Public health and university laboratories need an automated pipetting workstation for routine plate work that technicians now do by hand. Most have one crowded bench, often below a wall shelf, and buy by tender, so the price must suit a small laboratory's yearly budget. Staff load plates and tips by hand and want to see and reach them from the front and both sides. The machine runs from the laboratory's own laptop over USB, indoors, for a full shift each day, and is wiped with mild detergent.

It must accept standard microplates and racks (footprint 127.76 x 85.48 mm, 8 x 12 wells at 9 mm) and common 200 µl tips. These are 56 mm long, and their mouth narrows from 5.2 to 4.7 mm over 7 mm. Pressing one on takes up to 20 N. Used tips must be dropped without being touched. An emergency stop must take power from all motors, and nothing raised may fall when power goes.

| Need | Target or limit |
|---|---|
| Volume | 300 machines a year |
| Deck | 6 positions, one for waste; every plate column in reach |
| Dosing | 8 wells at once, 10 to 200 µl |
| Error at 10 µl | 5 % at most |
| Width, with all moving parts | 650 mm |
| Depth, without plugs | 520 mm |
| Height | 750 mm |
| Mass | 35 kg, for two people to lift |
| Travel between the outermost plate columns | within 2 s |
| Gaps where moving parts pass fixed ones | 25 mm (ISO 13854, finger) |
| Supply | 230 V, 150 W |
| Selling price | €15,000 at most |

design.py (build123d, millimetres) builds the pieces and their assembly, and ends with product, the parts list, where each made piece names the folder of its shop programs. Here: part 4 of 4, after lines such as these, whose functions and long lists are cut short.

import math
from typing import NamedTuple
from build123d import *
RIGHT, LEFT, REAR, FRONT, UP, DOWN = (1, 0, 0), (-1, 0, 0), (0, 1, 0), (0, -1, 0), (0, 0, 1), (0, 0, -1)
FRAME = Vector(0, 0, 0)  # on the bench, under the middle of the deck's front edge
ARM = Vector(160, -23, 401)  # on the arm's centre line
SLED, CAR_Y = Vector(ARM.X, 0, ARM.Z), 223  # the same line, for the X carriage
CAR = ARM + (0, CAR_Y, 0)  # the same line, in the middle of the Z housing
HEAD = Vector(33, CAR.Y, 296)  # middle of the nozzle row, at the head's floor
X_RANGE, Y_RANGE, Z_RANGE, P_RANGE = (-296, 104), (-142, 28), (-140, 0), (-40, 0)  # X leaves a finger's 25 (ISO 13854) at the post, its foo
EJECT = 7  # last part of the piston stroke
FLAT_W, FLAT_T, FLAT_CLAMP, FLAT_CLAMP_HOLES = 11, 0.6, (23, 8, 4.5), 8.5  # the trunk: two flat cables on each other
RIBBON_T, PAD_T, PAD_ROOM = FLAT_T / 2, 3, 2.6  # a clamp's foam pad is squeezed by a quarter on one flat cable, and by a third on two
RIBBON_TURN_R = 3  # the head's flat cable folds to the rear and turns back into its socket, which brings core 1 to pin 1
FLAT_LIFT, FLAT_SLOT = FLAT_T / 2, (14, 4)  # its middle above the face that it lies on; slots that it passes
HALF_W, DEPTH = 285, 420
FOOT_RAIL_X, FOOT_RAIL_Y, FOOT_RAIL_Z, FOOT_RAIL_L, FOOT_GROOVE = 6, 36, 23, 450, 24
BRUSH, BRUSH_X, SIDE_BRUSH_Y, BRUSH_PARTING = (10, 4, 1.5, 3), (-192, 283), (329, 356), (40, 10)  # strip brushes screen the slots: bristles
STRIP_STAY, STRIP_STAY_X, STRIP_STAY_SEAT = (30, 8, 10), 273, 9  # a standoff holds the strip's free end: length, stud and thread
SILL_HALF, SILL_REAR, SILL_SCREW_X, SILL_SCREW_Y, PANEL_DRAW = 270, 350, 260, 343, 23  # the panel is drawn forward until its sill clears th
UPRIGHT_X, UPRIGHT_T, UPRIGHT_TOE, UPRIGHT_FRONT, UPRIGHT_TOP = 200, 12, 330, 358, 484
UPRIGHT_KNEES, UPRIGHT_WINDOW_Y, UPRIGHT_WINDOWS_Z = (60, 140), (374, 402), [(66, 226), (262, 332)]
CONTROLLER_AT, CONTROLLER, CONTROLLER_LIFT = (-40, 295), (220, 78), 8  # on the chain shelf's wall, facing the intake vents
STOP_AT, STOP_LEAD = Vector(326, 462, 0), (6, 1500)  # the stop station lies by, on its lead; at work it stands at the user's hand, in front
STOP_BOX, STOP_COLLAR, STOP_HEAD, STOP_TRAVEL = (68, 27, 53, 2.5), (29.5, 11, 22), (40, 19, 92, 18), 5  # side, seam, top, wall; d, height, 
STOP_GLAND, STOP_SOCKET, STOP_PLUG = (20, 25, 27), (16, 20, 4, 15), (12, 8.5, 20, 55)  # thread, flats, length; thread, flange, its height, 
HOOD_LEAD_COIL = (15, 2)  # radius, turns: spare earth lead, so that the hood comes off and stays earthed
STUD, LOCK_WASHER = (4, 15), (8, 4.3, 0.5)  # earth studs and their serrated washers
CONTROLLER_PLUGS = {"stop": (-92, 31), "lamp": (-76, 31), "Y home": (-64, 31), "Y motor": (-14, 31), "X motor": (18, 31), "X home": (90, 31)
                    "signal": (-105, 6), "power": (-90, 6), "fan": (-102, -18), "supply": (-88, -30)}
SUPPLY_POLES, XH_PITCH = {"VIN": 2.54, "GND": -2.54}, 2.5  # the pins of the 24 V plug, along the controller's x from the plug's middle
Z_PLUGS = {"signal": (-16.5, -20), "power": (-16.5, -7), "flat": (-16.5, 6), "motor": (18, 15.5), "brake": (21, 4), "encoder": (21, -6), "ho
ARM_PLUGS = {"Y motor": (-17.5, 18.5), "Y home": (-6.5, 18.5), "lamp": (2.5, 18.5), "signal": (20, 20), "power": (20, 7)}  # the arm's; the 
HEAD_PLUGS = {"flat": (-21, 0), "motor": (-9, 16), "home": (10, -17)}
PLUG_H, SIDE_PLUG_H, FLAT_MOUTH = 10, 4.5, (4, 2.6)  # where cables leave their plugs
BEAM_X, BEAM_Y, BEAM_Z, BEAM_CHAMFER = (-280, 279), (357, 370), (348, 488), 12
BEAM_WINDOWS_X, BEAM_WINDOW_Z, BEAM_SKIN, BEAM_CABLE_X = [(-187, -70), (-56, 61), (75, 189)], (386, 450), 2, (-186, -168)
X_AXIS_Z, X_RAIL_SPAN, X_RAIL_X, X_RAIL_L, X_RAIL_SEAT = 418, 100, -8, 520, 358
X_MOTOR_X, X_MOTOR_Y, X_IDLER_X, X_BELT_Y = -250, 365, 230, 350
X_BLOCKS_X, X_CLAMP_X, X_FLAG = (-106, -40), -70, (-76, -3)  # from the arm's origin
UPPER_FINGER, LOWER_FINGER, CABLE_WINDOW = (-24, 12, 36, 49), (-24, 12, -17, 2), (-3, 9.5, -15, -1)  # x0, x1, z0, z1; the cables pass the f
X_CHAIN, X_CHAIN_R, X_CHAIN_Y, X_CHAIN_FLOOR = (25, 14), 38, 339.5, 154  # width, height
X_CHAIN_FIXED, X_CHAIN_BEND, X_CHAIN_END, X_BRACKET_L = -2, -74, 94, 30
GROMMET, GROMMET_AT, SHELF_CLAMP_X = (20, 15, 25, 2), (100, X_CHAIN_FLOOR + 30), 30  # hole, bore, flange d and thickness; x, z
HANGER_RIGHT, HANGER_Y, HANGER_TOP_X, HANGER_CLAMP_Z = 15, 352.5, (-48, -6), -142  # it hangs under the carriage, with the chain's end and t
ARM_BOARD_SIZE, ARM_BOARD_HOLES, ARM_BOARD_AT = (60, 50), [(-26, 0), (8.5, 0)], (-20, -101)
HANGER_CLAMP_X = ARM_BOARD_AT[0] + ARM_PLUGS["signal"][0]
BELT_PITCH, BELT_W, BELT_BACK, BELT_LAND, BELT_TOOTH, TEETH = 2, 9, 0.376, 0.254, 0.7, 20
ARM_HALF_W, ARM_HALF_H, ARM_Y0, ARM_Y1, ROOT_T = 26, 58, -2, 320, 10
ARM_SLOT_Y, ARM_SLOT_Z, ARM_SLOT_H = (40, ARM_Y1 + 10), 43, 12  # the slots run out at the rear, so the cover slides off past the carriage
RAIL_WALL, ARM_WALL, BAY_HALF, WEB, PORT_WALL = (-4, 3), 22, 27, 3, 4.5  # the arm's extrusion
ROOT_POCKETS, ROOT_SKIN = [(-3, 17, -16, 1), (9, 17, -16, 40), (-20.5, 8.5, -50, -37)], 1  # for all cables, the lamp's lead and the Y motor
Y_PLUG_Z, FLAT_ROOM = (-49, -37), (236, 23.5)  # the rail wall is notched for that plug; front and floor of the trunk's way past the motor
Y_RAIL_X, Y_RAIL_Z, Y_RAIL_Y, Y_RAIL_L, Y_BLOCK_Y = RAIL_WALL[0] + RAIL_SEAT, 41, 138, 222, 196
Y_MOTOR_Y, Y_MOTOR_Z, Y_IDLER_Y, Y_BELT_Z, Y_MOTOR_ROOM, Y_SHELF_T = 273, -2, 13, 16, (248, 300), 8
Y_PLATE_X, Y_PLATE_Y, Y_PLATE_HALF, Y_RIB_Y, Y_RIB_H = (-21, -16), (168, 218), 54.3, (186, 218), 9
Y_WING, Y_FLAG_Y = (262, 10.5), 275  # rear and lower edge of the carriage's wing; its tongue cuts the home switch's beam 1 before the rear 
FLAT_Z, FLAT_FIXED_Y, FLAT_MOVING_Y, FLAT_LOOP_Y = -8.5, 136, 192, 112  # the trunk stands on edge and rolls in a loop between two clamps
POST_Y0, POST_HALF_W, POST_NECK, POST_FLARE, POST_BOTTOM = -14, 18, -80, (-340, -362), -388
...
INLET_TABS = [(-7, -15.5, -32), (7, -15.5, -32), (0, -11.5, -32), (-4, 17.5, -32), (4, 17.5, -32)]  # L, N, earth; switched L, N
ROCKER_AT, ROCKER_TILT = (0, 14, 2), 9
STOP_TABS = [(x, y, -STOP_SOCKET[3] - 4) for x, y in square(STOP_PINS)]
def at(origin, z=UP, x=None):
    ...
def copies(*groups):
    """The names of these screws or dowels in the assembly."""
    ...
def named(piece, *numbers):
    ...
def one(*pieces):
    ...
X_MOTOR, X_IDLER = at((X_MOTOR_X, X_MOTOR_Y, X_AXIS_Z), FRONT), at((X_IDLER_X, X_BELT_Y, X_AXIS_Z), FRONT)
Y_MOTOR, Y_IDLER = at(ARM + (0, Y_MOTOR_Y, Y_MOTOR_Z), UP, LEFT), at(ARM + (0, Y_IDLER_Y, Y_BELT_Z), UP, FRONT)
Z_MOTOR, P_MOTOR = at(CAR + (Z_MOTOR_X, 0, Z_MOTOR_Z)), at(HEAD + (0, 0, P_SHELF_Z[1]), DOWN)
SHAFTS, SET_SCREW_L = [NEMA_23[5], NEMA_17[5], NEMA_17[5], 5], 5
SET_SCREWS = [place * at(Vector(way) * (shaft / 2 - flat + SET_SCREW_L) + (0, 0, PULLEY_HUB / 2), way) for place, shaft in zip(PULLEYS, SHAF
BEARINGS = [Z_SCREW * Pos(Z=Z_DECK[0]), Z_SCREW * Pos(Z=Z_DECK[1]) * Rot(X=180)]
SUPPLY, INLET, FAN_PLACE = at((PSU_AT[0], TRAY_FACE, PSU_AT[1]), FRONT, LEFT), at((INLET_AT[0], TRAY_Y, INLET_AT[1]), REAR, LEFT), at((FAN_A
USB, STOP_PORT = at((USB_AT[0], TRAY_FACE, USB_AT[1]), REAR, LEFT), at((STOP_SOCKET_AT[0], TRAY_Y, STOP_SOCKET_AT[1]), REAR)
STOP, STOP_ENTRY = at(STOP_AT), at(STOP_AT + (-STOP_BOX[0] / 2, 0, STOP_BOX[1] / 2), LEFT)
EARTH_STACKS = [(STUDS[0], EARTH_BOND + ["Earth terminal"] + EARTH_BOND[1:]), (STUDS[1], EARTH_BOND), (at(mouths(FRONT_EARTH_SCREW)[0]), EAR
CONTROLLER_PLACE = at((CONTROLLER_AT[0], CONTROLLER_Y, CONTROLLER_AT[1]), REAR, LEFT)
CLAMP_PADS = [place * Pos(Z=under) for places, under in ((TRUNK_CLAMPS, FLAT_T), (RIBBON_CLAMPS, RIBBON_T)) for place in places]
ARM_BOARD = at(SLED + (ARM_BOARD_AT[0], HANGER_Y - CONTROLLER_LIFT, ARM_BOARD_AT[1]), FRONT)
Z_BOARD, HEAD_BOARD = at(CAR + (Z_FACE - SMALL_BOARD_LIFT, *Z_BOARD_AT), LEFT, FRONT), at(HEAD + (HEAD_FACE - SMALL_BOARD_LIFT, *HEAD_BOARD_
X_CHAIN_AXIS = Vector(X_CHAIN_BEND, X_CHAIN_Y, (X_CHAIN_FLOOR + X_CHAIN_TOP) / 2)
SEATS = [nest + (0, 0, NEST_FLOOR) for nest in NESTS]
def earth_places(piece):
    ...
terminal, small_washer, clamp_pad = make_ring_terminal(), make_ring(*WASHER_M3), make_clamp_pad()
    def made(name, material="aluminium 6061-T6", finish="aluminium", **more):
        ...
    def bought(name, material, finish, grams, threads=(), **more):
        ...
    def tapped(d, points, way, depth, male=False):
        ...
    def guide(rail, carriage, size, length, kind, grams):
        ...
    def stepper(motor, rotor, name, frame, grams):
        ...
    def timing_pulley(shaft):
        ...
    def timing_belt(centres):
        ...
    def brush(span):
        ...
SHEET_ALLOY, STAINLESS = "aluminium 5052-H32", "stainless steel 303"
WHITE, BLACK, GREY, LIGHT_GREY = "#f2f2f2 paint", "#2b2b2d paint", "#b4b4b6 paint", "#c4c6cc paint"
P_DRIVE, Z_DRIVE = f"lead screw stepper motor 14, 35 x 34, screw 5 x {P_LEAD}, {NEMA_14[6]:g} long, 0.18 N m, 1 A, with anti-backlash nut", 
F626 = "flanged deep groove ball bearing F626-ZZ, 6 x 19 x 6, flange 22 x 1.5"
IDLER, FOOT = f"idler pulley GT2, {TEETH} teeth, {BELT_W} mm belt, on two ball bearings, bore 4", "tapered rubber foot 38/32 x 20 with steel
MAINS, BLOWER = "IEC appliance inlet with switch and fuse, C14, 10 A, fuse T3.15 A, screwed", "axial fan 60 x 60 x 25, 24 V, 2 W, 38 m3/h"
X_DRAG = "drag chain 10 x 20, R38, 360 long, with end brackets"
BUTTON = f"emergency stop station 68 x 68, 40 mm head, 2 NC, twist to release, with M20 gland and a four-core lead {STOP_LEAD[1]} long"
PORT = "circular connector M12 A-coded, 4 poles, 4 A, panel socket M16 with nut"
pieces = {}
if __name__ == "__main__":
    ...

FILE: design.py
    for name in ("Deck", "Upright", "X tension block", "Belt clamp", "Y motor shelf", "Y tension block", "Post foot", "Y carriage", "Z plate", "Z top plate", "Z foot",
                 "Z carriage", "Head plate", "Retainer", "Piston bar", "Piston cap", "Piston carriage", "P motor shelf", "Ejector plate", "Stand base", "Low leg", "Middle leg", "Tall leg", "Nest", "Arm root"):
        pieces |= made(name)
    for name in ("X beam", "X carriage", "Plate riser"):
        pieces |= made(name, finish=BLACK)
    for finish, names in ((BLACK, ("Front panel", "Panel band", "Band leg", "Band link", "Panel rib", "Panel sill", "Panel stiffener")), (WHITE, ("Rim", "Rear panel", "Head cover", "Head lid")),
                          (GREY, ("Z cover", "Z cheek", "Z lid", "Head floor")), (LIGHT_GREY, ("Arm cover", "Post inlay")), ("aluminium", ("Tray", "Chain shelf", "Chain hanger"))):
        for name in names:
            pieces |= made(name, SHEET_ALLOY, finish)
    for name in ("Bin floor", "Bin side", "Bin end", "Bin vented end"):
        pieces |= made(name, "acrylic", "clear")
    for name in ("Controller board", "Arm board", "Z board", "Head board"):
        pieces |= made(name, "FR4", "green plastic")
    pieces |= made("Arm beam", "aluminium 6063-T6") | made("Post", finish=WHITE) | made("Status window", "acrylic", "#5f93c4 plastic")
    pieces |= made("Cylinder block", "acetal (POM)", "white plastic", threads=tapped(4, channels(NOZZLE_SEAT), UP, NOZZLE_THREAD + 1.5)) | made("Ejector sleeve", "acetal (POM)", "#dcdcdc plastic")
    pieces |= made("Piston", STAINLESS, "steel") | made("Z spacer", STAINLESS, "steel") | made("Bearing spacer", STAINLESS, "steel") | made("Ejector spring", "stainless steel 304", "steel")
    pieces |= made("Nozzle", STAINLESS, "steel", threads=tapped(4, [(0, 0, NOZZLE_SEAT + NOZZLE_THREAD)], DOWN, NOZZLE_THREAD - NOZZLE_RELIEF, True))
    pieces |= made("Ejector rod", STAINLESS, "steel", threads=tapped(3, [(0, 0, -EJECTOR_T)], UP, EJECTOR_T - ROD_RELIEF, True))
    pieces["Ejector plate"]["threads"] = tapped(3, rods(0), DOWN, EJECTOR_T)
    pieces |= {group.piece: {"bought": f"ISO2338 {group.d}x{group.length}" if group.head == "Dowel" else f"{STANDARD[group.head]} M{group.d}x{group.length}"} for group in FASTENINGS}
    pieces |= {name: {"bought": standard} for name, standard in (
        ("Set screw", f"ISO4026 M3x{SET_SCREW_L}"), ("Washer M3", "ISO7089 M3"), ("Nut M3", "ISO4032 M3"), ("Nut M4", "ISO4032 M4"), ("Lock nut", "ISO4035 M6"), ("Clinch standoff", f"STANDOFF M3x{CONTROLLER_LIFT}"), ("E-clip", "DIN6799 3.2"),
        ("Foot bearing inner ring", "BEARING 685"), ("Foot bearing outer ring", "BEARING 685"), ("Status lamp", "LED 5"), ("Piston clip", "DIN6799 2.3"), ("Insert", f"INSERT M3x{INSERT[1]}"),
        ("Earth stud", f"STUD M{STUD[0]}x{STUD[1]}"), ("Earth nut", "ISO4032 M4"), ("Clinch nut", "CLINCH M3"))}
    pieces |= {name: {"bought": f"ORING {inside}x{cord}", "material": "rubber FKM"} for name, inside, cord in (
        ("Piston seal", *SEAL), ("Nozzle seal", 3.8, 1), ("Piston cushion", 3.8, 1), ("Tip seal", TIP_SEAL_BORE, 1))}
    pieces |= guide("X rail", "X block", GUIDE_15, X_RAIL_L, ("standard", 4.61), (1.06, 59)) | guide("Y rail", "Y block", GUIDE_12_LONG, Y_RAIL_L, ("long", 3.72), (0.65, 54))
    pieces |= guide("Z rail", "Z block", GUIDE_12, Z_RAIL_L, ("standard", 2.84), (0.65, 34)) | guide("P rail", "P block", GUIDE_9_LONG, P_RAIL_L, ("long", 2.55), (0.38, 26))
    pieces |= guide("Foot rail", "Foot block", GUIDE_9_LONG, FOOT_RAIL_L, ("long", 2.55), (0.38, 26))
    pieces |= stepper("X motor", "X motor shaft", "NEMA stepper motor 23, 56 x 45, D shaft 6.35, 0.8 N m, 1.5 A", NEMA_23, (510, 10))
    pieces |= stepper("Y motor", "Y motor shaft", "NEMA stepper motor 17, 42 x 48, D shaft 5, 0.55 N m, 1.5 A", NEMA_17, (364, 6))
    pieces |= stepper("Z motor", "Z motor shaft", "NEMA stepper motor 17, 42 x 48, D shaft 5, 0.55 N m, 1.5 A, with encoder and 24 V spring-applied brake 0.3 N m", NEMA_17, (590, 6))
    pieces |= stepper("P motor", "P lead screw", P_DRIVE, NEMA_14, (170, 13))
    pieces |= {
        "P nut": bought(P_DRIVE, "acetal (POM)", "black plastic", 2),
        "Z lead screw": bought(Z_DRIVE, "stainless steel 304", "steel", 115, tapped(6, [(0, 0, Z_THREAD_END)], DOWN, Z_THREAD_END - Z_DECK[1], True)),
        "Z nut": bought(Z_DRIVE, "brass", "brass", 12),
        "X pulley": timing_pulley(SHAFTS[0]), "Pulley": timing_pulley(SHAFTS[1]),
        "Screw bearing inner ring": bought(F626, "bearing steel", "steel", 2), "Screw bearing outer ring": bought(F626, "bearing steel", "steel", 7),
        "Cable bush": bought("nylon snap-in cable bush for a 12 mm hole, bore 10, 8 mm panel", "PA6", "black plastic", 0.4),
        "Grommet": bought("rubber grommet for a 20 mm hole, 20 x 15, 1.5 mm panel", "rubber", "black rubber", 2, flexible=True),
        "Slot brush": brush(BRUSH_X), "Side brush": brush(SIDE_BRUSH_Y),
        "Flat cable clamp": bought("flat cable clamp 23 x 8 for cable 11 wide, two M3 holes", "PA6", "black plastic", 0.6),
        "Clamp pad": bought(f"self-adhesive pad {FLAT_W} x {FLAT_CLAMP[1]} x {PAD_T}, firm microcellular urethane foam", "urethane foam", "black rubber", 0.1),
        "Strip standoff": bought(f"hex standoff male-female M4 x {STRIP_STAY[0]} + {STRIP_STAY[1]}", "brass", "brass", 10,
                                 tapped(4, [(0, 0, 0)], DOWN, STRIP_STAY[1], True) + tapped(4, [(0, 0, STRIP_STAY[0])], DOWN, STRIP_STAY[2])),
        "Belt keeper": bought("large or penny washer ISO7093 M3, 9 x 0.8, zinc steel", "steel", "zinc steel", 0.35),
        "Lock washer": bought("serrated lock washer M4, DIN 6798 A, 4.3 x 8 x 0.5", "stainless steel 304", "steel", 0.14),
        "Bin pin": bought("tapered locating pin 8 x 10, ground shank 4 m6 x 5", "stainless steel 304", "steel", 3.3),
        "Idler": bought(IDLER, "aluminium 6061", "aluminium", 3), "Idler bearing": bought(IDLER, "bearing steel", "steel", 4),
        "X belt": timing_belt(X_IDLER_X - X_MOTOR_X), "Y belt": timing_belt(Y_MOTOR_Y - Y_IDLER_Y), "Z belt": timing_belt(Z_MOTOR_X - Z_SCREW_X),
        "X drag chain": bought(X_DRAG, "PA6", "black plastic", 52), "X chain end": bought(X_DRAG, "PA6", "black plastic", 2.5),
        "Buffer": bought("buffer pin 10 x 18, steel core with urethane tyre, stud M5 x 6", "steel", "black rubber", 7, tapped(BUFFER_THREAD, [(0, 0, 0)], DOWN, BUFFER_STUD, True)),
        "Rubber foot": bought(FOOT, "rubber", "black rubber", 22), "Foot washer": bought(FOOT, "steel", "zinc steel", 1),
        "Hex standoff": bought("hex standoff male-female M3 x 6 + 6", "brass", "brass", 1.3, tapped(3, [(0, 0, 0)], DOWN, 6, True) + tapped(3, [(0, 0, SMALL_BOARD_LIFT)], DOWN, SMALL_BOARD_LIFT - 0.8)),
        "Home switch": bought("slotted optical sensor 5 V, 5 mm slot, with leads", "PC", "black plastic", 2),
        "Power supply": bought("enclosed power supply 24 V 150 W, 6.5 A, 159 x 97 x 30", "aluminium 5052", "aluminium", 480, tapped(3, [(x, y, 0) for x, y in square(*PSU_HOLES)], UP, 3)),
        "Mains inlet": bought(MAINS, "PA6", "black plastic", 28), "Mains rocker": bought(MAINS, "PA6", "black plastic", 1.5),
        "Fan frame": bought(BLOWER, "PBT-GF30", "black plastic", 38), "Fan rotor": bought(BLOWER, "PBT-GF30", "black plastic", 26),
        "Earth terminal": bought("ring terminal M4, for one or two wires of 1 mm2", "copper", "tin", 1),
        "USB socket": bought("USB type B panel socket with lead, two M3 inserts", "PVC", "black plastic", 14, tapped(3, [(x, 0, 0) for x in both(USB_HOLES)], DOWN, 6)),
        "Stop station base": bought(BUTTON, "ABS", "grey plastic", 71), "Stop station lid": bought(BUTTON, "ABS", "yellow plastic", 40), "Stop station gland": bought(BUTTON, "PA6", "grey plastic", 12),
        "Stop button body": bought(BUTTON, "PA6", "black plastic", 14), "Stop button head": bought(BUTTON, "PA6", "#c0281e plastic", 14),
        "Stop socket": bought(PORT, "brass", "steel", 18, tapped(16, [(0, 0, 0)], DOWN, STOP_SOCKET[3], True) + tapped(12, [(0, 0, STOP_SOCKET[2])], DOWN, STOP_PLUG[1] + 0.5)),
        "Stop socket nut": bought(PORT, "brass", "steel", 3, tapped(16, [(0, 0, 0)], UP, NUT[16][1])),
        "Stop plug": bought("circular connector plug M12 A-coded, 4 poles, straight", "PA6", "black plastic", 22, tapped(12, [(0, 0, 0)], DOWN, STOP_PLUG[1], True)),
        "Tip": bought("pipette tip 200 ul", "PP", "#e4e4e4 plastic", 0.3),
        "Tip rack": bought("tip rack, 96 places, SLAS footprint", "PP", "black plastic", 38, prop=True),
        "Racked tips": bought("96 pipette tips 200 ul in their wafer", "PP", "#d6d6d6 plastic", 36, prop=True),
        "Deep-well plate": bought("deep-well plate 96 x 2 ml, clear", "PP", "#bdbdc3 plastic", 92, prop=True),
        "Reagent plate": bought("deep-well plate 96 x 2 ml, natural", "PP", "#e2dfd6 plastic", 92, prop=True),
        "Sample plate": bought("deep-well plate 96 x 1 ml, round wells", "PP", "#c2c2c5 plastic", 70, prop=True),
    }

    EIGHT, FOUR = range(1, CHANNELS + 1), range(1, 5)
    STOP_STATION = one("Stop station base", "Stop station lid", "Stop station gland", "Stop button body", "Stop button head")
    PANEL_PARTS = one("Panel band", "Band leg", "Band link", "Panel rib", "Panel sill", "Panel stiffener")

    def fastened(body):
        return copies(*[group for group in FASTENINGS if group.body == body])

    def clamps(*numbers):
        return named("Flat cable clamp", *numbers) + named("Clamp pad", *numbers)

    def rotor(number, *parts):
        return one(*parts) + named("Set screw", 2 * number - 1, 2 * number)

    bodies = {
        "frame": [],
        "arm": one("X carriage", "Belt clamp", "Chain hanger", "Arm board", "X chain end", "Arm root", "Arm beam", "Arm cover", "Y motor shelf", "Y motor", "Y tension block", "Y belt", "Post", "Status window", "Post inlay",
                   "Status lamp", "Post foot", "Foot block") + named("X block", 1, 2, 3, 4) + named("Y rail", 1, 2) + named("Buffer", 3, 4) + ["Idler bearing-2", "Home switch-2"]
        + named("Clinch standoff", 7, 8) + named("Clinch nut", 3, 4) + named("Nut M3", 5, 6) + clamps(1, 5) + fastened("arm"),
        "carriage": one("Y carriage", "Belt keeper", "Z plate", "Z rail", "Z top plate", "Z foot", "Foot bearing outer ring", "Z motor", "Z belt", "Z board", "Z cover", "Z cheek", "Z lid") + named("Y block", 1, 2)
        + named("Screw bearing outer ring", 1, 2) + named("Buffer", 5, 6) + named("Hex standoff", 1, 2, 3) + clamps(2, 3, 6) + ["Belt clamp-2", "Home switch-3"] + fastened("carriage"),
        "head": one("Z carriage", "Z nut", "Head plate", "Cable bush", "Retainer", "Cylinder block", "P rail", "P motor shelf", "P motor", "Head board", "Head floor", "Head cover", "Head lid") + named("Z block", 1, 2)
        + named("Piston seal", *EIGHT) + named("Nozzle", *EIGHT) + named("Nozzle seal", *EIGHT) + named("Tip seal", *range(1, 2 * CHANNELS + 1)) + named("Insert", 1, 2, 3, 4)
        + named("Hex standoff", 4, 5, 6, 7) + named("Ejector spring", 1, 2) + clamps(7) + ["Home switch-4"] + fastened("head"),
        "pistons": one("P block", "Piston carriage", "Piston bar", "Piston cap", "P nut") + named("Piston", *EIGHT) + named("Piston clip", *EIGHT) + named("Piston cushion", *EIGHT) + fastened("pistons"),
        "ejector": one("Ejector plate") + named("Ejector sleeve", *EIGHT) + named("Ejector rod", 1, 2) + named("E-clip", 1, 2),
        "X rotor": rotor(1, "X motor shaft", "X pulley"), "X idler": ["Idler-1"],
        "Y rotor": rotor(2, "Y motor shaft", "Pulley"), "Y idler": ["Idler-2"],
        "Z rotor": rotor(3, "Z motor shaft") + ["Pulley-2"],
        "Z screw": rotor(4, "Z lead screw", "Bearing spacer", "Z spacer", "Lock nut", "Foot bearing inner ring") + named("Screw bearing inner ring", 1, 2) + ["Pulley-3"],
        "P rotor": one("P lead screw"), "fan": one("Fan rotor"), "rocker": one("Mains rocker"), "stop button": one("Stop button head"),
        **{f"tip {k}": named("Tip", k) for k in EIGHT},
    }

    def pressed(group, *holders):
        pins = copies(group)
        return [[pin, holders[k * len(holders) // len(pins)], "press"] for k, pin in enumerate(pins)]

    joins = [
        *pressed(UPRIGHT_DOWELS, "Deck-1"), *pressed(BASE_DOWELS, "Deck-1"), *[[f"Bin pin-{k}", "Deck-1", "press"] for k in range(1, 7)], *pressed(BEAM_DOWELS, "Upright-1", "Upright-2"),
        *pressed(X_FLAG_PIN, "X carriage-1"), *pressed(FINGER_DOWELS, "X carriage-1"), *pressed(ROOT_DOWELS, "Arm beam-1"), *pressed(POST_DOWELS, "Arm beam-1"), *pressed(Z_PLATE_DOWELS, "Y carriage-1"),
        *pressed(Z_TOP_DOWELS, "Z plate-1"), *pressed(Z_FLAG_PIN, "Z carriage-1"), *pressed(HEAD_DOWELS, "Z carriage-1"), *pressed(P_FLAG_PIN, "Piston bar-1"),
        *pressed(BAR_DOWELS, "Piston bar-1"), *pressed(CYLINDER_DOWELS, "Retainer-1"), *pressed(RETAINER_DOWEL, "Retainer-1"),
        *[[f"Clinch standoff-{k}", "Chain shelf-1", "press"] for k in range(1, 7)],  # clinched: the sheet flows into a groove under the head
        *[[f"Clinch standoff-{k}", "Chain hanger-1", "press"] for k in (7, 8)], *[[f"Clinch nut-{k}", "Chain shelf-1" if k < 3 else "Chain hanger-1", "press"] for k in FOUR],
        ["Earth stud-1", "Tray-1", "press"], ["Earth stud-2", "Rear panel-1", "press"],
        *[[f"Insert-{k}", "Cylinder block-1", "press"] for k in range(1, 5)], *[[f"Piston clip-{k}", f"Piston-{k}", "snap"] for k in EIGHT],
        *[[f"Ejector sleeve-{k}", "Ejector plate-1", "press"] for k in EIGHT],
        *[[f"E-clip-{k}", f"Ejector rod-{k}", "snap"] for k in (1, 2)], *[[f"Screw bearing outer ring-{k}", "Z top plate-1", "press"] for k in (1, 2)],
        ["Foot bearing outer ring-1", "Z foot-1", "press"],
        ["Foot bearing inner ring-1", "Z lead screw-1", "press"],  # a push fit, in which the screw's end can slide as it warms
        ["Cable bush-1", "Head plate-1", "snap"], ["Grommet-1", "Chain shelf-1", "snap"],
        *[[part, "Front panel-1", "weld"] for part in PANEL_PARTS], ["Rim-1", "Rear panel-1", "weld"],
        ["Z cheek-1", "Z cover-1", "weld"], ["Head lid-1", "Head cover-1", "weld"],
        ["Status lamp-1", "Post-1", "glue"], *[[*reversed(clamps(k + 1)), "glue"] for k in range(len(CLAMP_PADS))],
        *[[f"{strip}-{k}", wall, "glue"] for strip, wall in (("Slot brush", "Front panel-1"), ("Side brush", "Rim-1")) for k in FOUR],
        *[[part, "Post-1", "glue"] for part in one("Status window", "Post inlay")],  # on peelable double-sided tape, over the post's screws
        *[[wall, "Bin floor-1", "glue"] for wall in named("Bin side", 1, 2) + one("Bin end", "Bin vented end")], *[[end, wall, "glue"] for end in one("Bin end", "Bin vented end") for wall in named("Bin side", 1, 2)],
        *[[upper, lower, "rests"] for upper, lower in (("Bin floor-1", "Deck-1"), ("Tip rack-1", "Nest-1"), ("Tip rack-2", "Nest-3"), ("Racked tips-1", "Tip rack-1"), ("Racked tips-2", "Tip rack-2"),
                                                       ("Plate riser-1", "Nest-2"), ("Deep-well plate-1", "Plate riser-1"), ("Reagent plate-1", "Nest-4"), ("Sample plate-1", "Nest-5"))],
    ]

    def slide(name, on, moves, point, axis, travel, **more):
        return {"name": name, "type": "slide", "on": on, "moves": moves, "at": list(point), "axis": list(axis), "range": list(travel), **more}

    def hinge(moves, on, place, **more):
        return {"name": moves, "type": "hinge", "on": on, "moves": moves, "at": list(place.position), "axis": list(place.z_axis.direction), **more}

    joints = [
        slide("X", "frame", "arm", (ARM.X + sum(X_BLOCKS_X) / 2, X_BELT_Y, X_AXIS_Z), RIGHT, X_RANGE),
        slide("Y", "arm", "carriage", ARM + (Y_PLATE_X[1], Y_BLOCK_Y, 0), REAR, Y_RANGE),
        slide("Z", "carriage", "head", CAR + (Z_CARRIAGE_BACK, 0, sum(Z_BLOCKS_Z) / 2), UP, Z_RANGE),
        slide("P", "head", "pistons", HEAD + (P_CARRIAGE_X[1], 0, P_BLOCK_Z), UP, P_RANGE),
        slide("ejector", "head", "ejector", HEAD + (0, 0, BLOCK_H / 2), UP, (-EJECT, 0)),
        *[slide(f"tip {k}", "head", f"tip {k}", HEAD + point, UP, (-TIP_GRIP - 1, 0), comes_out=True, holds_by=[f"Tip-{k}", f"Tip seal-{k}"]) for k, point in zip(EIGHT, channels(TIP_TOP))],
        hinge("X rotor", "frame", X_MOTOR), hinge("X idler", "frame", X_IDLER), hinge("Y rotor", "arm", Y_MOTOR), hinge("Y idler", "arm", Y_IDLER),
        hinge("Z rotor", "carriage", Z_MOTOR), hinge("Z screw", "carriage", BEARINGS[0]), hinge("P rotor", "head", P_MOTOR), hinge("fan", "frame", FAN_PLACE),
        hinge("rocker", "frame", INLET * at(ROCKER_AT, REAR), range=[0, 2 * ROCKER_TILT], holds_by=one("Mains rocker", "Mains inlet")),
        slide("stop button", "frame", "stop button", STOP.position, UP, (-STOP_TRAVEL, 0), holds_by=one("Stop button head", "Stop button body")),
    ]

    BELT_RATIO = 360 / (TEETH * BELT_PITCH)  # degrees a millimetre
    couples = [
        {"follows": "X rotor", "drive": "X", "ratio": -BELT_RATIO, "between": ["X pulley-1", "Belt clamp-1"], "belt": "X belt-1"},
        {"follows": "X idler", "drive": "X rotor", "between": ["Idler-1", "X pulley-1"], "belt": "X belt-1"},
        {"follows": "Y rotor", "drive": "Y", "ratio": -BELT_RATIO, "between": ["Pulley-1", "Belt clamp-2"], "belt": "Y belt-1"},
        {"follows": "Y idler", "drive": "Y rotor", "between": ["Idler-2", "Pulley-1"], "belt": "Y belt-1"},
        {"follows": "Z screw", "drive": "Z", "ratio": -360 / Z_LEAD, "between": one("Z lead screw", "Z nut"), "unit": True},
        {"follows": "Z rotor", "drive": "Z screw", "between": named("Pulley", 2, 3), "belt": "Z belt-1"},
        {"follows": "P rotor", "drive": "P", "ratio": 360 / P_LEAD, "between": one("P lead screw", "P nut"), "unit": True},
    ]

    def put(parts, way=None, travel=60, **more):
        return {"put": parts, **({"from": list(way), "travel": travel} if way else {}), **more}

    def drive_in(*groups):
        return [put(copies(group), group.way, group.length + 20) for group in groups]

    def unit(name, steps, way=None, travel=60, **more):
        return [{"group": name, "steps": steps}, put([f"@{name}"], way, travel, **more)]

    def set_screws(number):
        return [put(named("Set screw", k + 1), SET_SCREWS[k].z_axis.direction, 20) for k in (2 * number - 2, 2 * number - 1)]

    def earth(number):
        layers, first = [layer for _, stack in EARTH_STACKS for layer in stack], sum(len(stack) for _, stack in EARTH_STACKS[:number - 1])
        place, stack = EARTH_STACKS[number - 1]
        return [put(named(layer, layers[:first + k + 1].count(layer)), place.z_axis.direction, 20) for k, layer in enumerate(stack)]

    def bearing(name, number):
        return named(f"{name} inner ring", number) + named(f"{name} outer ring", number)

    def stand(number, leg_name, first):
        screws = copies(LEG_SCREWS)[4 * number - 4:4 * number]
        return unit(f"stand {number}", [put(named("Stand base", number)), put(named(leg_name, first, first + 1), UP), put(screws, DOWN, 30)], UP, 120)

    def aside(*moves):
        return {"path": [list(move) for move in moves]}

    def cable_clamp(number, screws):
        return [*unit(f"cable clamp {number}", [put(named("Flat cable clamp", number)), put(named("Clamp pad", number), -Vector(screws.way), 10)], screws.way, 20), *drive_in(screws)]

    def brushes(strip, way):
        return [put(named(strip, k), way, 20) for k in FOUR]

    # The front panel goes on last but for the hood, and comes off alone: belt, chain and arm board are then open, with the gantry in place
    # Each endless belt is looped round its pulleys while one of them is still loose, and takes its clamp before the carriage hides it
    tray = [
        put(one("Tray")), put(["Earth stud-1"], REAR, 20), put(one("Power supply"), FRONT), put(named("Washer M3", 1, 2, 3, 4), REAR, 20), *drive_in(PSU_SCREWS),
        put(one("Mains inlet", "Mains rocker"), REAR), *drive_in(INLET_SCREWS), put(named("Nut M3", 1, 2), FRONT),
        put(one("Fan frame", "Fan rotor"), FRONT), *drive_in(FAN_SCREWS),
        *[put(named("Nut M4", *pair), **aside((0, -6, 0), (x, 0, 0), (0, -60, 0))) for pair, x in zip(((1, 2), (3, 4)), both(12))],
        *earth(1), put(one("USB socket"), FRONT), *drive_in(USB_SCREWS), put(one("Stop socket"), REAR), put(one("Stop socket nut"), FRONT),
    ]
    hanger = [
        put(one("Chain hanger")), put(named("Clinch standoff", 7, 8) + named("Clinch nut", 3, 4), REAR, 20), put(one("X chain end"), DOWN), *drive_in(X_BRACKET_SCREWS), put(named("Nut M3", 5, 6), UP, 30),
    ]
    y_drive = [
        put(one("Y motor", "Y motor shaft")), put(["Pulley-1"], UP, 30), *set_screws(2), put(one("Y motor shelf"), UP), *drive_in(Y_MOTOR_SCREWS), put(one("Y belt"), in_place="threaded"),
        *unit("Y idler", [put(one("Y tension block")), put(["Idler-2", "Idler bearing-2"], UP), *drive_in(Y_IDLER_SCREW)], DOWN, 30),
        put(["Belt clamp-2"], DOWN, 30), put(one("Belt keeper"), UP, 20), *drive_in(KEEPER_SCREW),
    ]
    arm = [
        put(one("Arm beam")), *drive_in(ROOT_DOWELS, POST_DOWELS), put(named("Y rail", 1, 2), LEFT), *drive_in(Y_RAIL_SCREWS), put(named("Y block", 1, 2), REAR, 150), put(named("Buffer", 3, 4), LEFT),
        *cable_clamp(1, WALL_FLAT_SCREWS), *unit("Y drive", y_drive, LEFT), *drive_in(Y_SHELF_SCREWS, Y_TENSION_SCREWS),
        *unit("Y slide", [put(one("Y carriage")), *drive_in(Z_PLATE_DOWELS), *cable_clamp(2, Y_FLAT_SCREWS)], LEFT), *drive_in(Y_BLOCK_SCREWS, Y_CLAMP_SCREWS),
        *unit("root", [put(one("Arm root")), put(["Home switch-2"], FRONT), *drive_in(Y_SENSOR_SCREWS)], REAR), *drive_in(ROOT_SCREWS),
        put(one("Arm cover"), FRONT, 340), *drive_in(ARM_COVER_TOP_SCREWS, ARM_COVER_BOTTOM_SCREWS, ARM_COVER_SIDE_SCREWS),
    ]
    z_drive = [
        put(one("Z top plate")), put(bearing("Screw bearing", 1), DOWN), put(one("Z lead screw"), DOWN), put(one("Bearing spacer"), UP), put(bearing("Screw bearing", 2), UP),
        put(one("Z spacer"), UP), put(one("Lock nut"), UP), put(one("Z motor", "Z motor shaft"), DOWN), *drive_in(Z_MOTOR_SCREWS),
        *unit("Z pulleys", [put(["Pulley-2"]), put(one("Z belt"), in_place="threaded"), put(["Pulley-3"], UP, 30)], UP, 30), *set_screws(3), *set_screws(4),
    ]
    cylinders = [
        put(one("Cylinder block")), put(named("Insert", 1, 2, 3, 4), UP, 20), put(named("Piston seal", *EIGHT), UP),
        *unit("retainer", [put(one("Retainer")), *drive_in(CYLINDER_DOWELS, RETAINER_DOWEL)], UP), *drive_in(CYLINDER_SCREWS),
        *[step for k in EIGHT for step in unit(f"nozzle {k}", [put(named("Nozzle", k)), put(named("Nozzle seal", k), UP, 20), put(named("Tip seal", CHANNELS + k), DOWN, 20),
                                                               put(named("Tip seal", k), DOWN, 20)], DOWN, 30)],
        *unit("ejector", [put(one("Ejector plate")), put(named("Ejector sleeve", *EIGHT), DOWN), put(named("Ejector rod", 1, 2), UP)], DOWN, 160),
        put(named("Ejector spring", 1, 2), UP), put(named("E-clip", 1, 2), LEFT, 30),
    ]
    pistons = [
        put(one("Piston bar")), *drive_in(P_FLAG_PIN, BAR_DOWELS), put(named("Piston cushion", *EIGHT), UP, 20),
        *[step for k in EIGHT for step in unit(f"piston {k}", [put(named("Piston", k)), put(named("Piston clip", k), LEFT, 20)], UP, 90)],
        put(one("Piston cap"), UP, 20), *drive_in(CAP_SCREWS), put(one("Piston carriage"), UP), *drive_in(BAR_SCREWS), put(one("P nut"), UP), *drive_in(P_NUT_SCREWS),
    ]
    head = [
        put(one("Head plate")), put(one("Cable bush"), LEFT), put(one("P rail"), LEFT), *drive_in(P_RAIL_SCREWS), put(one("P block"), UP, 80), put(["Home switch-4"], LEFT), *drive_in(P_SENSOR_SCREWS),
        *unit("cylinders", cylinders, LEFT), *drive_in(RETAINER_SCREWS),
        *unit("pistons", pistons, **aside((0, 0, 20), (-80, 0, 0))), *drive_in(P_BLOCK_SCREWS),
        *unit("P drive", [put(one("P motor shelf")), put(one("P motor", "P lead screw"), UP, 100), *drive_in(P_MOTOR_SCREWS)], **aside((0, 0, 55), (-80, 0, 0))), *drive_in(P_SHELF_SCREWS),
        put(named("Hex standoff", 4, 5, 6, 7), LEFT), put(one("Head board"), LEFT), *drive_in(HEAD_BOARD_SCREWS), put(one("Head floor"), DOWN, 80), *drive_in(FLOOR_SCREWS),
    ]

    left_of_block = sum(point.X < ARM.X + POST_FOOT_X - GUIDE_9_LONG[7] for point in FOOT_RAIL_SCREWS.points())
    order = [
        put(one("Deck")), *drive_in(UPRIGHT_DOWELS), put(one("Foot rail", "Foot block"), DOWN), put(copies(FOOT_RAIL_SCREWS)[:left_of_block], DOWN, 30),
        put(copies(FOOT_RAIL_SCREWS)[left_of_block:], DOWN, 30, aside={"Foot block-1": [-100, 0, 0]}),
        put(one("Post foot"), DOWN), *drive_in(FOOT_BLOCK_SCREWS),
        *[put([f"Rubber foot-{k}", f"Foot washer-{k}"], DOWN) for k in range(1, 5)], *drive_in(FOOT_SCREWS),
        put(named("Upright", 1, 2), UP), *drive_in(UPRIGHT_SCREWS, BEAM_DOWELS), put(one("X beam"), FRONT), *drive_in(BEAM_SCREWS),
        put(named("X rail", 1, 2), FRONT), *drive_in(X_RAIL_SCREWS), put(named("X block", 1, 2, 3, 4), RIGHT, 250), put(named("Buffer", 1, 2) + one("Strip standoff"), FRONT), put(["Home switch-1"], FRONT), *drive_in(X_SENSOR_SCREWS),
        *unit("X drive", [put(one("X motor", "X motor shaft")), put(one("X pulley"), FRONT, 30), *set_screws(1)], REAR, 80), *drive_in(X_MOTOR_SCREWS),
        put(one("X tension block"), REAR, 80), *drive_in(X_TENSION_SCREWS),
        *unit("X idler", [put(["Idler-1", "Idler bearing-1"]), put(one("X belt"), in_place="threaded")], FRONT), *drive_in(X_IDLER_SCREW), put(["Belt clamp-1"], FRONT),
        *unit("X slide", [put(one("X carriage")), *drive_in(X_FLAG_PIN, FINGER_DOWELS)], FRONT), *drive_in(X_BLOCK_SCREWS, X_CLAMP_SCREWS),
        *unit("X chain", [put(one("Chain shelf")), put(named("Clinch standoff", *range(1, 7)), FRONT, 20), put(named("Clinch nut", 1, 2), DOWN, 20), put(one("Grommet"), REAR, 20),
                          put(one("X drag chain"), UP), *drive_in(X_CHAIN_SCREWS), put(named("Nut M3", 3, 4), DOWN, 30), *cable_clamp(4, SHELF_FLAT_SCREWS)], FRONT, 80), *drive_in(SHELF_SCREWS),
        *unit("hanger", hanger, **aside((X_BRACKET_L + 5, 0, 0), (0, -60, 0))), *drive_in(HANGER_SCREWS), put(one("Arm board"), FRONT), *drive_in(ARM_BOARD_SCREWS), *cable_clamp(5, HANGER_FLAT_SCREWS),
        *unit("tray", tray, REAR), *drive_in(TRAY_SCREWS), put(one("Controller board"), REAR, 80), *drive_in(CONTROLLER_SCREWS),
        *drive_in(BASE_DOWELS), put(named("Bin pin", *range(1, 7)), UP, 20),
        *stand(1, "Low leg", 1), *stand(2, "Low leg", 3), *stand(3, "Middle leg", 1), *stand(4, "Middle leg", 3), *stand(5, "Tall leg", 1),
        *drive_in(BASE_SCREWS), put(named("Nest", 1, 2, 3, 4, 5), UP, 120), *drive_in(NEST_SCREWS),
        *unit("arm", arm, FRONT), *drive_in(FINGER_SCREWS),
        *unit("post", [put(one("Post")), put(one("Status lamp"), REAR, 20)], FRONT), *drive_in(POST_SCREWS, POST_FOOT_SCREWS), put(one("Status window"), FRONT), put(one("Post inlay"), FRONT),
        *unit("Z slide", [put(one("Z plate")), *drive_in(Z_TOP_DOWELS), put(one("Z rail"), LEFT), *drive_in(Z_RAIL_SCREWS), put(named("Z block", 1, 2), UP, 170), put(named("Buffer", 5, 6), LEFT),
                          put(["Home switch-3"], LEFT), *drive_in(Z_SENSOR_SCREWS), put(named("Hex standoff", 1, 2, 3), LEFT), put(one("Z board"), LEFT), *drive_in(Z_BOARD_SCREWS)], LEFT),
        *drive_in(Z_PLATE_SCREWS), *cable_clamp(3, Z_FLAT_SCREWS), *cable_clamp(6, FIXED_RIBBON_SCREWS),
        *unit("Z lift", [put(one("Z carriage")), *drive_in(Z_FLAG_PIN, HEAD_DOWELS), put(one("Z nut"), UP), *drive_in(Z_NUT_SCREWS)], LEFT), *drive_in(Z_BLOCK_SCREWS),
        *cable_clamp(7, MOVING_RIBBON_SCREWS),
        *unit("Z drive", z_drive, UP, 340), *drive_in(Z_TOP_SCREWS),
        *unit("Z steady", [put(one("Z foot")), put(bearing("Foot bearing", 1), UP)], DOWN, 30), *drive_in(Z_FOOT_SCREWS),
        *unit("Z cover", [put(one("Z cover")), put(one("Z cheek"), RIGHT)], LEFT, 130), *drive_in(Z_COVER_FRONT_SCREWS, Z_COVER_REAR_SCREWS),
        put(one("Z lid"), RIGHT, 130), *drive_in(Z_LID_SCREWS),
        *unit("head", head, LEFT, 80), *drive_in(HEAD_SCREWS),
        *unit("head cover", [put(one("Head cover")), put(one("Head lid"), UP)], UP, 400), *drive_in(HEAD_COVER_SCREWS),
        *unit("front", [put(one("Front panel")), put(PANEL_PARTS, REAR), *brushes("Slot brush", REAR)], **aside((0, -PANEL_DRAW, 0), (-2 * HALF_W - 30, 0, 0))),
        *drive_in(SILL_SCREWS, RIB_SCREWS, STRIP_SCREW), *earth(3), *drive_in(FRONT_EARTH_SCREW),
        *unit("hood", [put(one("Rear panel")), put(["Earth stud-2"], REAR, 20), put(one("Rim"), FRONT, 100), *brushes("Side brush", LEFT), *earth(2)], REAR, 110), *drive_in(HOOD_SCREWS),
        put(STOP_STATION, UP), put(one("Stop plug"), REAR, 20),
        put(one("Sample plate"), **aside((0, 0, 20), (280, 0, 0))), put(one("Reagent plate"), UP, 120), put(one("Plate riser"), UP, 120), put(one("Deep-well plate"), UP, 120),
        put(named("Tip rack", 1, 2), UP, 120), put(named("Racked tips", 1, 2), UP, 120),
        *unit("bin", [put(one("Bin floor")), put(named("Bin side", 1, 2), UP), put(one("Bin end", "Bin vented end"), UP, 120)], **aside((0, 0, 15), (280, 0, 0))),
        put(named("Tip", *EIGHT), DOWN, 20),
    ]

    # Supply rails
    #   230 V, 0.8 A: fused and switched inlet to the power supply; earth goes to the stud on the tray, and from there to the supply, the hood, and the front panel with the deck.
    #   24 V, 6.5 A: power supply to the controller (5 A fuse); it feeds the fan, the stop circuit and the 5 V converter.
    #   24 V motor rail, 4 A: behind relays K1 and K2 in series and the soft start Q3; it feeds the four drivers and the brake.
    #   5 V, 0.5 A: converter on the controller; it feeds the microcontroller, the drivers' logic, the home switches, the encoder and the lamp.
    # The drivers A1 to A4 bear 3 A rms each, rest at a lower current, and report a stalled motor.
    # X motor, 1.5 A: driver A1, own cable. Y motor, 1.5 A: driver A2, through the X chain.
    # Z motor, 1.5 A: driver A3; brake, 0.2 A: transistor Q1; both by the trunk's power cable, with two conductors to a phase, to the Z board.
    # P motor, 1 A: driver A4; encoder, Z and P home switches: inputs; all by the trunk's signal cable, and for P on by the 8-way flat cable to the head board.
    # X and Y home switches: inputs, own cables. Lamp: output, through the X chain and the arm's upper hollow, to a socket on the LED's legs. Fan: 24 V.
    # Stop station, by its lead and the M12 socket: each contact drops one relay, and the first also disables the drivers; so does pulling the plug. The relays stay open until the microcontroller arms them again.
    # The five cables in the X chain end in plugs on the arm board, under the X carriage; the arm's own five plug in from above.
    # Every cable between two boards joins pin 1 to pin 1; the flat ones have their contacts on opposite faces.
    # Cables of several cores are drawn as one, and flat cables by their thickness: the trunk is two 10-way high-flex flat cables, 11 wide, that lie on each other.
    # Ties and plugs are left out
    def cable(d, *stretches, finish="black rubber"):
        """Each stretch is a body, the origin of its points, and the points with the way the cable runs there."""
        return {"d": d, "finish": finish, "through": [[body, list(origin + Vector(point)), list(Vector(way).normalized())] for body, origin, points in stretches for point, way in points]}

    def mouth(place, point):
        return (place * Pos(point)).position

    def plug(name, pin=0):
        return mouth(CONTROLLER_PLACE, Vector(CONTROLLER_PLUGS[name]) + (pin, 0, PLUG_H))

    def hoop(d, start, end, finish, reach=14):
        """A lead between two terminals that face the front."""
        top = (start + end) / 2
        return cable(d, ("frame", FRAME, [(start, FRONT), ((top.X, min(start.Y, end.Y) - reach, top.Z), (end.X - start.X, 0, end.Z - start.Z)), (end, REAR)]), finish=finish)

    def coiled(d, start, end, finish, reach, radius, turns):
        """The same, with spare turns halfway up."""
        centre, quarters = Vector(start.X, start.Y - reach + radius, (start.Z + end.Z) / 2), [FRONT, UP, REAR, DOWN] * turns + [FRONT, UP]
        coil = [(centre + Vector(side) * radius - (k * d / 2, 0, 0), way) for k, (side, way) in enumerate(zip(quarters, quarters[1:]))]
        return cable(d, ("frame", FRAME, [(start, FRONT), *coil, (end, REAR)]), finish=finish)

    def riser(d, start, end, finish, reach=16):
        """A lead from a terminal on the tray up to a plug on the controller."""
        top, way = end + (0, reach, -reach), (end.X - start.X, 0, end.Z - start.Z)
        return cable(d, ("frame", FRAME, [(start, FRONT), (start + Vector(way).normalized() * reach - (0, reach, 0), way), (top, UP), (end, FRONT)]), finish=finish)

    def dropper(end, reach=16):
        """The last bend of a lead that comes down to a plug on the controller."""
        return [(end + (0, reach, reach), DOWN), (end, FRONT)]

    def x_chain(lane, lift=0):
        """Through the X chain, in a lane."""
        x, y, z, radius = X_CHAIN_AXIS.X, X_CHAIN_Y + lane, X_CHAIN_AXIS.Z, X_CHAIN_R + lift
        return [("frame", FRAME, [((X_CHAIN_FIXED, y, z - radius), LEFT), ((x, y, z - radius), LEFT), ((x - radius, y, z), UP), ((x, y, z + radius), RIGHT)]),
                ("arm", FRAME, [((X_CHAIN_END, y, z + radius), RIGHT)])]

    def arm_plug(name, side):
        """Where a round cable leaves the arm board: side is 1 toward the arm, and -1 toward the chain."""
        return mouth(ARM_BOARD, (ARM_PLUGS[name][0], side * ARM_BOARD_SIZE[1] / 2, SIDE_PLUG_H))

    def arm_flat(name, side):
        return mouth(ARM_BOARD, (ARM_PLUGS[name][0], side * (ARM_PLUGS[name][1] + FLAT_MOUTH[0]), FLAT_MOUTH[1]))

    def chain_lead(d, name, u, w, lane, lift=0):
        """A round cable from the controller through the grommet, u and w off its middle, and the X chain to the arm board."""
        start, end, x, y, z = plug(name), arm_plug(name, -1), GROMMET_AT[0] + u, X_CHAIN_Y + lane, GROMMET_AT[1] + w
        return cable(d, ("frame", FRAME, [(start, REAR), (start + (16, 16, u), RIGHT), ((x - 20, start.Y + 16, start.Z + u), RIGHT), ((x, start.Y + 16, start.Z - 20), DOWN), ((x, UPRIGHT_FRONT + 20, z + 18), DOWN),
                                          ((x, UPRIGHT_FRONT, z), FRONT), ((x + y - UPRIGHT_FRONT, y, z), LEFT), ((SHELF_CLAMP_X, y, X_CHAIN_FLOOR + 12 - lift), LEFT)]),
                     *x_chain(lane, lift), ("arm", FRAME, [(end, UP)]))

    def arm_lead(d, name, behind, inside):
        """Its other half, from the arm board through the lower finger into the arm."""
        return cable(d, ("arm", FRAME, [(arm_plug(name, 1), UP)]), ("arm", SLED, behind), ("arm", ARM, inside))

    def chain_trunk(name, layer, over):
        """One of the two flat cables in the X chain, layer off their middle. The power cable passes over the signal cable's sockets."""
        start, (x, z), fold = mouth(CONTROLLER_PLACE, Vector(CONTROLLER_PLUGS[name]) + (-FLAT_MOUTH[0], 0, FLAT_MOUTH[1])), GROMMET_AT, FLAT_W / 2
        y, z, floor, web, run = start.Y + over, z - 2 - layer, X_CHAIN_FLOOR + FLAT_LIFT - layer, HANGER_FACE - FLAT_LIFT - layer, X_CHAIN_AXIS.Z + X_CHAIN_R + layer - SLED.Z
        return cable(RIBBON_T, ("frame", FRAME, [(start, RIGHT), (start + (7, over, 0), RIGHT), ((x - fold, y, start.Z), RIGHT), ((x, y, start.Z - fold), DOWN), ((x, y, z + 10), DOWN), ((x, UPRIGHT_FRONT, z), FRONT),
                                                 ((x, X_CHAIN_Y + fold, z), FRONT), ((x - fold, X_CHAIN_Y, z), LEFT), *[((SHELF_CLAMP_X - u, X_CHAIN_Y, floor), LEFT) for u in both(fold)]]),
                     *x_chain(0, layer),
                     ("arm", SLED, [((HANGER_CLAMP_X - fold, X_CHAIN_Y, run), RIGHT), ((HANGER_CLAMP_X, X_CHAIN_Y + fold, run), REAR), ((HANGER_CLAMP_X, web, run + fold), UP),
                                    ((HANGER_CLAMP_X, web, HANGER_CLAMP_Z + FLAT_CLAMP[1] / 2), UP)]),
                     ("arm", FRAME, [(arm_flat("signal", -1) - (0, over, 2), UP), (arm_flat(name, -1) - (0, over, 1 + 2 * over), UP), (arm_flat(name, -1), UP)]), finish=FLAT_FINISH)

    def trunk(name, layer, over):
        """Its other half, from the arm board to the Z board."""
        rise, fold, wall, plate = CABLE_WINDOW[1] - 2.5 - layer, FLAT_W / 2, ARM_WALL - FLAT_LIFT - layer, Y_PLATE_X[1] + FLAT_LIFT + layer
        beside, radius, up, back = (ARM_WALL + FLAT_ROOM[1]) / 2 - layer, (wall - plate) / 2, Y_PLATE_Y[1] - 6, Y_WING[1] + 6
        folded_back, face, slot = plate - 2 * layer, Z_FACE - FLAT_LIFT - layer, ARM_SLOT_Z - layer
        return cable(RIBBON_T, ("arm", FRAME, [(arm_flat(name, 1), UP), (arm_flat(name, 1) + (0, -over, 5), UP), (arm_flat("signal", 1) + (0, -over, 8), UP)]),
                     ("arm", SLED, [((rise, X_CHAIN_Y, FLAT_Z - 2 * FLAT_W), UP), ((rise, X_CHAIN_Y, FLAT_Z - fold), UP), ((rise, X_CHAIN_Y - fold, FLAT_Z), FRONT)]),
                     ("arm", ARM, [((rise, ARM_Y1 - ROOT_SKIN, FLAT_Z), FRONT),
                                   ((beside, Y_MOTOR_ROOM[1] - 4, FLAT_Z), FRONT), ((beside, Y_MOTOR_ROOM[0] + 2, FLAT_Z), FRONT), ((wall, FLAT_ROOM[0] + 4, FLAT_Z), FRONT), ((wall, FLAT_LOOP_Y, FLAT_Z), FRONT),
                                   ((wall - radius, FLAT_LOOP_Y - radius, FLAT_Z), LEFT), ((plate, FLAT_LOOP_Y, FLAT_Z), REAR)]),
                     ("carriage", ARM, [((plate, FLAT_MOVING_Y - FLAT_CLAMP[1] / 2, FLAT_Z), REAR), ((plate, up - fold, FLAT_Z), REAR), ((plate, up, FLAT_Z + fold), UP), ((plate, up, back - fold), UP),
                                        ((plate, up + fold, back), REAR), ((plate, CAR_Y + FLAT_Y - fold, back), REAR)]),
                     ("carriage", CAR, [((folded_back, FLAT_Y, back + fold), UP), ((folded_back, FLAT_Y, slot - 2), UP), ((folded_back - 2.5, FLAT_Y, slot + 0.5), LEFT), ((face + 2.5, FLAT_Y, slot - 0.5), LEFT),
                                        ((face, FLAT_Y, slot + 2), UP), ((face, FLAT_Y, FLAT_CLAMP_Z + 6), UP)]),
                     ("carriage", FRAME, [(z_flat("signal") - (over, 0, 8), UP), (z_flat(name) - (over, 0, 5), UP), (z_flat(name), UP)]), finish=FLAT_FINISH)

    def z_flat(name):
        return mouth(Z_BOARD, Vector(Z_PLUGS[name]) + (0, -FLAT_MOUTH[0], FLAT_MOUTH[1]))

    def z_plug(name):
        return mouth(Z_BOARD, (Z_BOARD_SIZE[0] / 2, Z_PLUGS[name][1], SIDE_PLUG_H))

    def head_plug(name):
        return mouth(HEAD_BOARD, (*HEAD_PLUGS[name], PLUG_H))

    def z_lead(d, z, name, via):
        """From a socket on the Z motor through the window in the Z plate."""
        return cable(d, ("carriage", CAR, [((Z_MOTOR_X, -NEMA_17[0] / 2 - 5, z), FRONT), *via]), ("carriage", FRAME, [(z_plug(name), REAR)]))

    lug, EARTH_WIRE = [mouth(place, (11, 0, 3.6)) for place in earth_places("Earth terminal")], "#7aa82a plastic"
    terminal, tab = [mouth(SUPPLY, point) for point in PSU_TERMINALS], [mouth(INLET, point) for point in INLET_TABS]
    z_socket, y_socket = Z_MOTOR_Z - NEMA_17[1], Vector(0, Y_MOTOR_Y + NEMA_17[0] / 2 + 5, Y_MOTOR_Z - NEMA_17[1] + 7)
    upright_window, RED, FLAT_FINISH = sum(UPRIGHT_WINDOW_Y) / 2, "#c0281e plastic", "#d8d8d8 plastic"
    fixed_leg, moving_leg, ribbon_out = Z_FACE - RIBBON_T / 2, RIBBON_X - RIBBON_T / 2, HEAD.Z + HEAD_CABLE_AT[1] - CAR.Z
    head_flat, ribbon_turn = mouth(HEAD_BOARD, Vector(HEAD_PLUGS["flat"]) + (-FLAT_MOUTH[0], 0, FLAT_MOUTH[1])), 1.5 * FLAT_W
    stop_plug, bench = mouth(STOP_PORT, (0, 0, STOP_SOCKET[2] + STOP_PLUG[3] - STOP_PLUG[1])), STOP_LEAD[0] / 2
    cables = [
        hoop(2.5, tab[3], terminal[0], "#6b4226 plastic"), hoop(2.5, tab[4], terminal[1], "#2456a6 plastic"),
        hoop(2.5, tab[2], lug[0], EARTH_WIRE, 22), hoop(2.5, lug[1], terminal[2], EARTH_WIRE, 24), coiled(2.5, lug[2], lug[3], EARTH_WIRE, 30, *HOOD_LEAD_COIL),
        cable(2.5, ("frame", FRAME, [(lug[1], FRONT), ((-UPRIGHT_X, upright_window, lug[1].Z - 20), LEFT), (lug[4] + (0, 0, 40), DOWN), (lug[4], DOWN)]), finish=EARTH_WIRE),
        riser(2.5, terminal[5], plug("supply", SUPPLY_POLES["VIN"]), RED, 20), riser(2.5, terminal[3], plug("supply", SUPPLY_POLES["GND"]), "black plastic", 17),
        *[riser(1.3, mouth(FAN_PLACE, (-FAN[0] / 2 + 3, 14 + side, FAN[1])), plug("fan", side * XH_PITCH / 2), finish) for side, finish in zip(both(1), (RED, "black plastic"))],
        riser(4, mouth(USB, (0, 0, -28)), plug("USB"), "black rubber"),
        *[riser(1.6, mouth(STOP_PORT, end), plug("stop", (k - 1.5) * XH_PITCH), RED, 12) for k, end in enumerate(STOP_TABS)],
        cable(STOP_LEAD[0], ("frame", FRAME, [(stop_plug, REAR), (stop_plug + (0, 40, -40), DOWN), (stop_plug + (0, 40, 50 - stop_plug.Z), DOWN), (stop_plug + (-50, 40, bench - stop_plug.Z), LEFT),
                                              *[((x, y, bench), way) for x, y, way in ((-110, 555, REAR), (-50, 605, RIGHT), (330, 605, RIGHT), (370, 570, FRONT), (330, 535, LEFT), (130, 535, LEFT),
                                                                                       (90, 500, FRONT), (130, STOP_AT.Y, RIGHT))], (mouth(STOP_ENTRY, (0, 0, STOP_GLAND[2])), RIGHT)])),
        cable(4, ("frame", FRAME, [(mouth(X_MOTOR, (0, -NEMA_23[0] / 2 - 5, 7 - NEMA_23[1])), DOWN), ((X_MOTOR_X, 398, 350), DOWN), ((-UPRIGHT_X, upright_window + 6, 316), RIGHT),
                                   (plug("X motor") + (-50, 20, 14), RIGHT), (plug("X motor") + (-16, 16, 6), (1, 0, -0.4)), (plug("X motor"), FRONT)])),
        cable(2, ("frame", FRAME, [(X_HOME + (SENSOR[1] / 2, -1.5, 0), RIGHT), ((BEAM_CABLE_X[0] - 2, BEAM_Y[0] - 6, X_AXIS_Z - 10), (1, 0, 0.2)), ((BEAM_CABLE_X[0] + 9, BEAM_Y[0] + 4, X_AXIS_Z - 8), REAR),
                                   ((BEAM_CABLE_X[0] + 9, 380, 392), DOWN), *dropper(plug("X home"), 12)])),
        chain_lead(3, "Y motor", 3.5, 2.5, -8), chain_lead(2.5, "Y home", 0, 1.5, 8, 1.5), chain_lead(3, "lamp", -3, 4, 8, -1.5),
        chain_trunk("power", RIBBON_T / 2, 2), chain_trunk("signal", -RIBBON_T / 2, 0),
        arm_lead(3, "Y motor", [((-27, 333, -65), RIGHT), ((-10, 333, -65), RIGHT), ((0.5, 333, -56), UP), ((0.5, 340, -22), UP), ((0.5, 330, -11.5), FRONT)],
                 [((0.5, 312, -11.5), FRONT), ((-9, 300, -17), (-0.8, -0.35, -0.55)), (y_socket + (-18, -1, 10), DOWN), (y_socket + (-18, 9, 0), REAR), (y_socket + (-9, 18, 0), RIGHT),
                  (y_socket + (0, 9, 0), FRONT), (y_socket, FRONT)]),
        arm_lead(2.5, "Y home", [((-12, 343, -66), (1, 0.3, 0.3)), ((0, 346, -55), UP), ((0, 344, -17), UP), ((0.3, 332, -4.5), FRONT)],
                 [((0.3, 312, -4.5), FRONT), ((-1.5, 301, 3), (-0.25, -0.2, 1)), (Y_HOME + (SENSOR[1] / 2, -1.5, 0), (-1, 0.8, 0))]),
        arm_lead(3, "lamp", [((-5, 343, -65), (1, 0.4, 0.5)), ((4, 346, -54), UP), ((4, 343, -15), UP), ((4, 332, -4), FRONT)],
                 [((4, 316.5, -4), FRONT), ((10, 306, 6.5), (0.4, 0, 1)), ((13, 314, 28), UP), ((13, 304, 38), FRONT), ((LAMP_AT[0], 30, LAMP_AT[1]), FRONT), ((LAMP_AT[0], ARM_Y0 + 5, LAMP_AT[1]), FRONT)]),
        trunk("power", RIBBON_T / 2, 2), trunk("signal", -RIBBON_T / 2, 0),
        z_lead(3, z_socket + 7, "motor", [((Z_MOTOR_X - 10, -36, 126), LEFT), ((-33, -31, 131), (-1, 0.2, 0.15))]),
        z_lead(2, z_socket - BRAKE_L / 2, "brake", [((Z_MOTOR_X - 6, -36, 110), (-0.6, 0, 0.8)), ((-33, -29, 122), LEFT)]),
        z_lead(3, z_socket - BRAKE_L - ENCODER_L / 2, "encoder", [((Z_MOTOR_X - 3, -37, 90), (-0.4, 0, 1)), ((-33, -31, 111), (-1, 0.2, 0.2))]),
        cable(2, ("carriage", CAR, [((Z_FACE - 1.5, Z_HOME.Y - 4, Z_HOME.Z + SENSOR[1] / 2), UP), ((Z_FACE - 6, Z_HOME.Y - 4, 91), (-0.3, 0, 1))]), ("carriage", FRAME, [(z_plug("home"), REAR)])),

        cable(RIBBON_T, ("carriage", FRAME, [(z_flat("flat"), DOWN), (z_flat("flat") - (3, 0, 6), DOWN), (z_flat("signal") - (3, 0, 8), DOWN)]),
              ("carriage", CAR, [((Z_FACE - FLAT_CLAMP[2] - 2, RIBBON_Y, FLAT_CLAMP_Z - 6), DOWN), ((fixed_leg, RIBBON_Y, RIBBON_CLAMPS_Z[0] + 6), DOWN), ((fixed_leg, RIBBON_Y, RIBBON_LOOP_Z), DOWN)]),
              ("head", CAR, [(((fixed_leg + moving_leg) / 2, RIBBON_Y, RIBBON_LOOP_Z - (fixed_leg - moving_leg) / 2), LEFT), ((moving_leg, RIBBON_Y, RIBBON_LOOP_Z), UP), ((moving_leg, RIBBON_Y, Z_TAB[4]), UP),
                             ((moving_leg + Z_TAB[4] - ribbon_out, RIBBON_Y, ribbon_out), LEFT)]),
              ("head", HEAD, [((HEAD_FACE - 2, *HEAD_CABLE_AT), LEFT), ((24, 31, HEAD_CABLE_AT[1] + 8), UP)]),
              ("head", head_flat, [((2 * RIBBON_TURN_R, FLAT_W, -FLAT_W / 2), UP), ((2 * RIBBON_TURN_R, ribbon_turn, 0), REAR), ((RIBBON_TURN_R, ribbon_turn + RIBBON_TURN_R, 0), LEFT),
                                   ((0, ribbon_turn, 0), FRONT), ((0, 0, 0), FRONT)]), finish=FLAT_FINISH),
        cable(3, ("head", FRAME, [(mouth(P_MOTOR, (0, -NEMA_14[0] / 2 - 5, 7 - NEMA_14[1])), REAR)]), ("head", HEAD, [((3, 35, 246), UP), ((14, 34, 284), UP)]), ("head", FRAME, [(head_plug("motor"), FRONT)])),
        cable(2, ("head", HEAD, [(P_HOME + (-1.5, -4, SENSOR[1] / 2), UP), ((31, P_HOME.Y - 4, 240), UP)]), ("head", FRAME, [(head_plug("home"), (0, 1, 0.5))])),
    ]

    def over(stand, column=5.5):
        """Axis values that bring the tips over one column of a stand's plate."""
        return {"X": STANDS[stand][0] + (column - 5.5) * WELL_PITCH - HEAD.X, "Y": STANDS[stand][1] - HEAD.Y}

    def dip(rim, depth):
        return {"Z": rim - depth - (HEAD.Z + TIP_TOP - TIP_L)}

    SEATING = 20 * CHANNELS  # newtons that press a row of tips on
    product = {
        "name": "pipetting workstation",
        "yearly": 300,
        "pieces": pieces, "bodies": bodies, "joins": joins, "joints": joints, "couples": couples, "order": order, "cables": cables, "beside": STOP_STATION,
        "bends": [[f"Slot brush-{k}", "X carriage-1"] for k in FOUR],
        "stops": [{"joint": "ejector", "at": 0, "between": ["Ejector plate-1", "Cylinder block-1"]}],
        "followers": [{"joint": "ejector", "between": ["Ejector rod-1", "Piston bar-1"], "toward": 1}]
        + [{"joint": f"tip {k}", "between": [f"Tip-{k}", f"Ejector sleeve-{k}"], "pushed": True} for k in EIGHT],
        "springs": [{"copy": f"Ejector spring-{k}", "from": ["head", list(HEAD + seat)], "to": ["ejector", list(HEAD + clip)]} for k, seat, clip in zip((1, 2), rods(SPRING_SEAT), rods(ROD_CLIP_Z))],
        "drives": [
            {"joint": "X", "by": one("X motor", "X motor shaft"), "rated": 60, "peak": 110, "speed": 300},
            {"joint": "Y", "by": one("Y motor", "Y motor shaft"), "rated": 40, "peak": 75, "speed": 250},
            {"joint": "Z", "by": one("Z motor", "Z motor shaft"), "rated": 160, "peak": 300, "speed": 50, "brake": True},
            {"joint": "P", "by": one("P motor", "P lead screw"), "rated": 100, "peak": 200, "speed": 15},
        ],
        "carries": [{"on": ["Nest-3"], "newtons": SEATING}],
        "tools": [{"on": "Nozzle-4", "at": list(HEAD + (0, CHANNELS_Y[3], TIP_TOP - TIP_GRIP)), "payload_kg": 0.02}],
        "show": [
            {"move": {**over(3, 2), "P": -30}, "seconds": 0.8},
            {"move": dip(SEATS[3].Z + DEEP_PLATE_H, 28), "seconds": 0.7},
            {"move": {"P": 0}, "seconds": 0.7},
            {"move": {"Z": 0}, "seconds": 0.6},
            {"move": over(1, 0), "seconds": 0.7},
            {"move": dip(SEATS[1].Z + RISER_T + DEEP_PLATE_H, 28), "seconds": 0.7},
            {"move": {"P": -32}, "seconds": 0.6},
            {"move": {"Z": 0}, "seconds": 0.6},
            {"move": over(2), "seconds": 0.7},
            {"move": {"X": 0, "P": 0}, "seconds": 0.9},
        ],
        "spec": {"grams": 25000, "size": [None, DEPTH - ARM.Y - POST_Y0, HEAD.Z + HEAD_TOP], "volts": 230, "watts": 150,
                 "loads": [{"on": "Cylinder block-1", "newtons": SEATING, "way": list(UP), "at": list(HEAD)}],
                 "flows": [{"of": "air", "bar": 0.2, "in": list(HEAD + (0, CHANNELS_Y[0], TIP_TOP - TIP_GRIP + 1)), "out": list(HEAD + (0, CHANNELS_Y[0], PISTON_Z[0] - 2)), "bore": 1.4}]},
    }
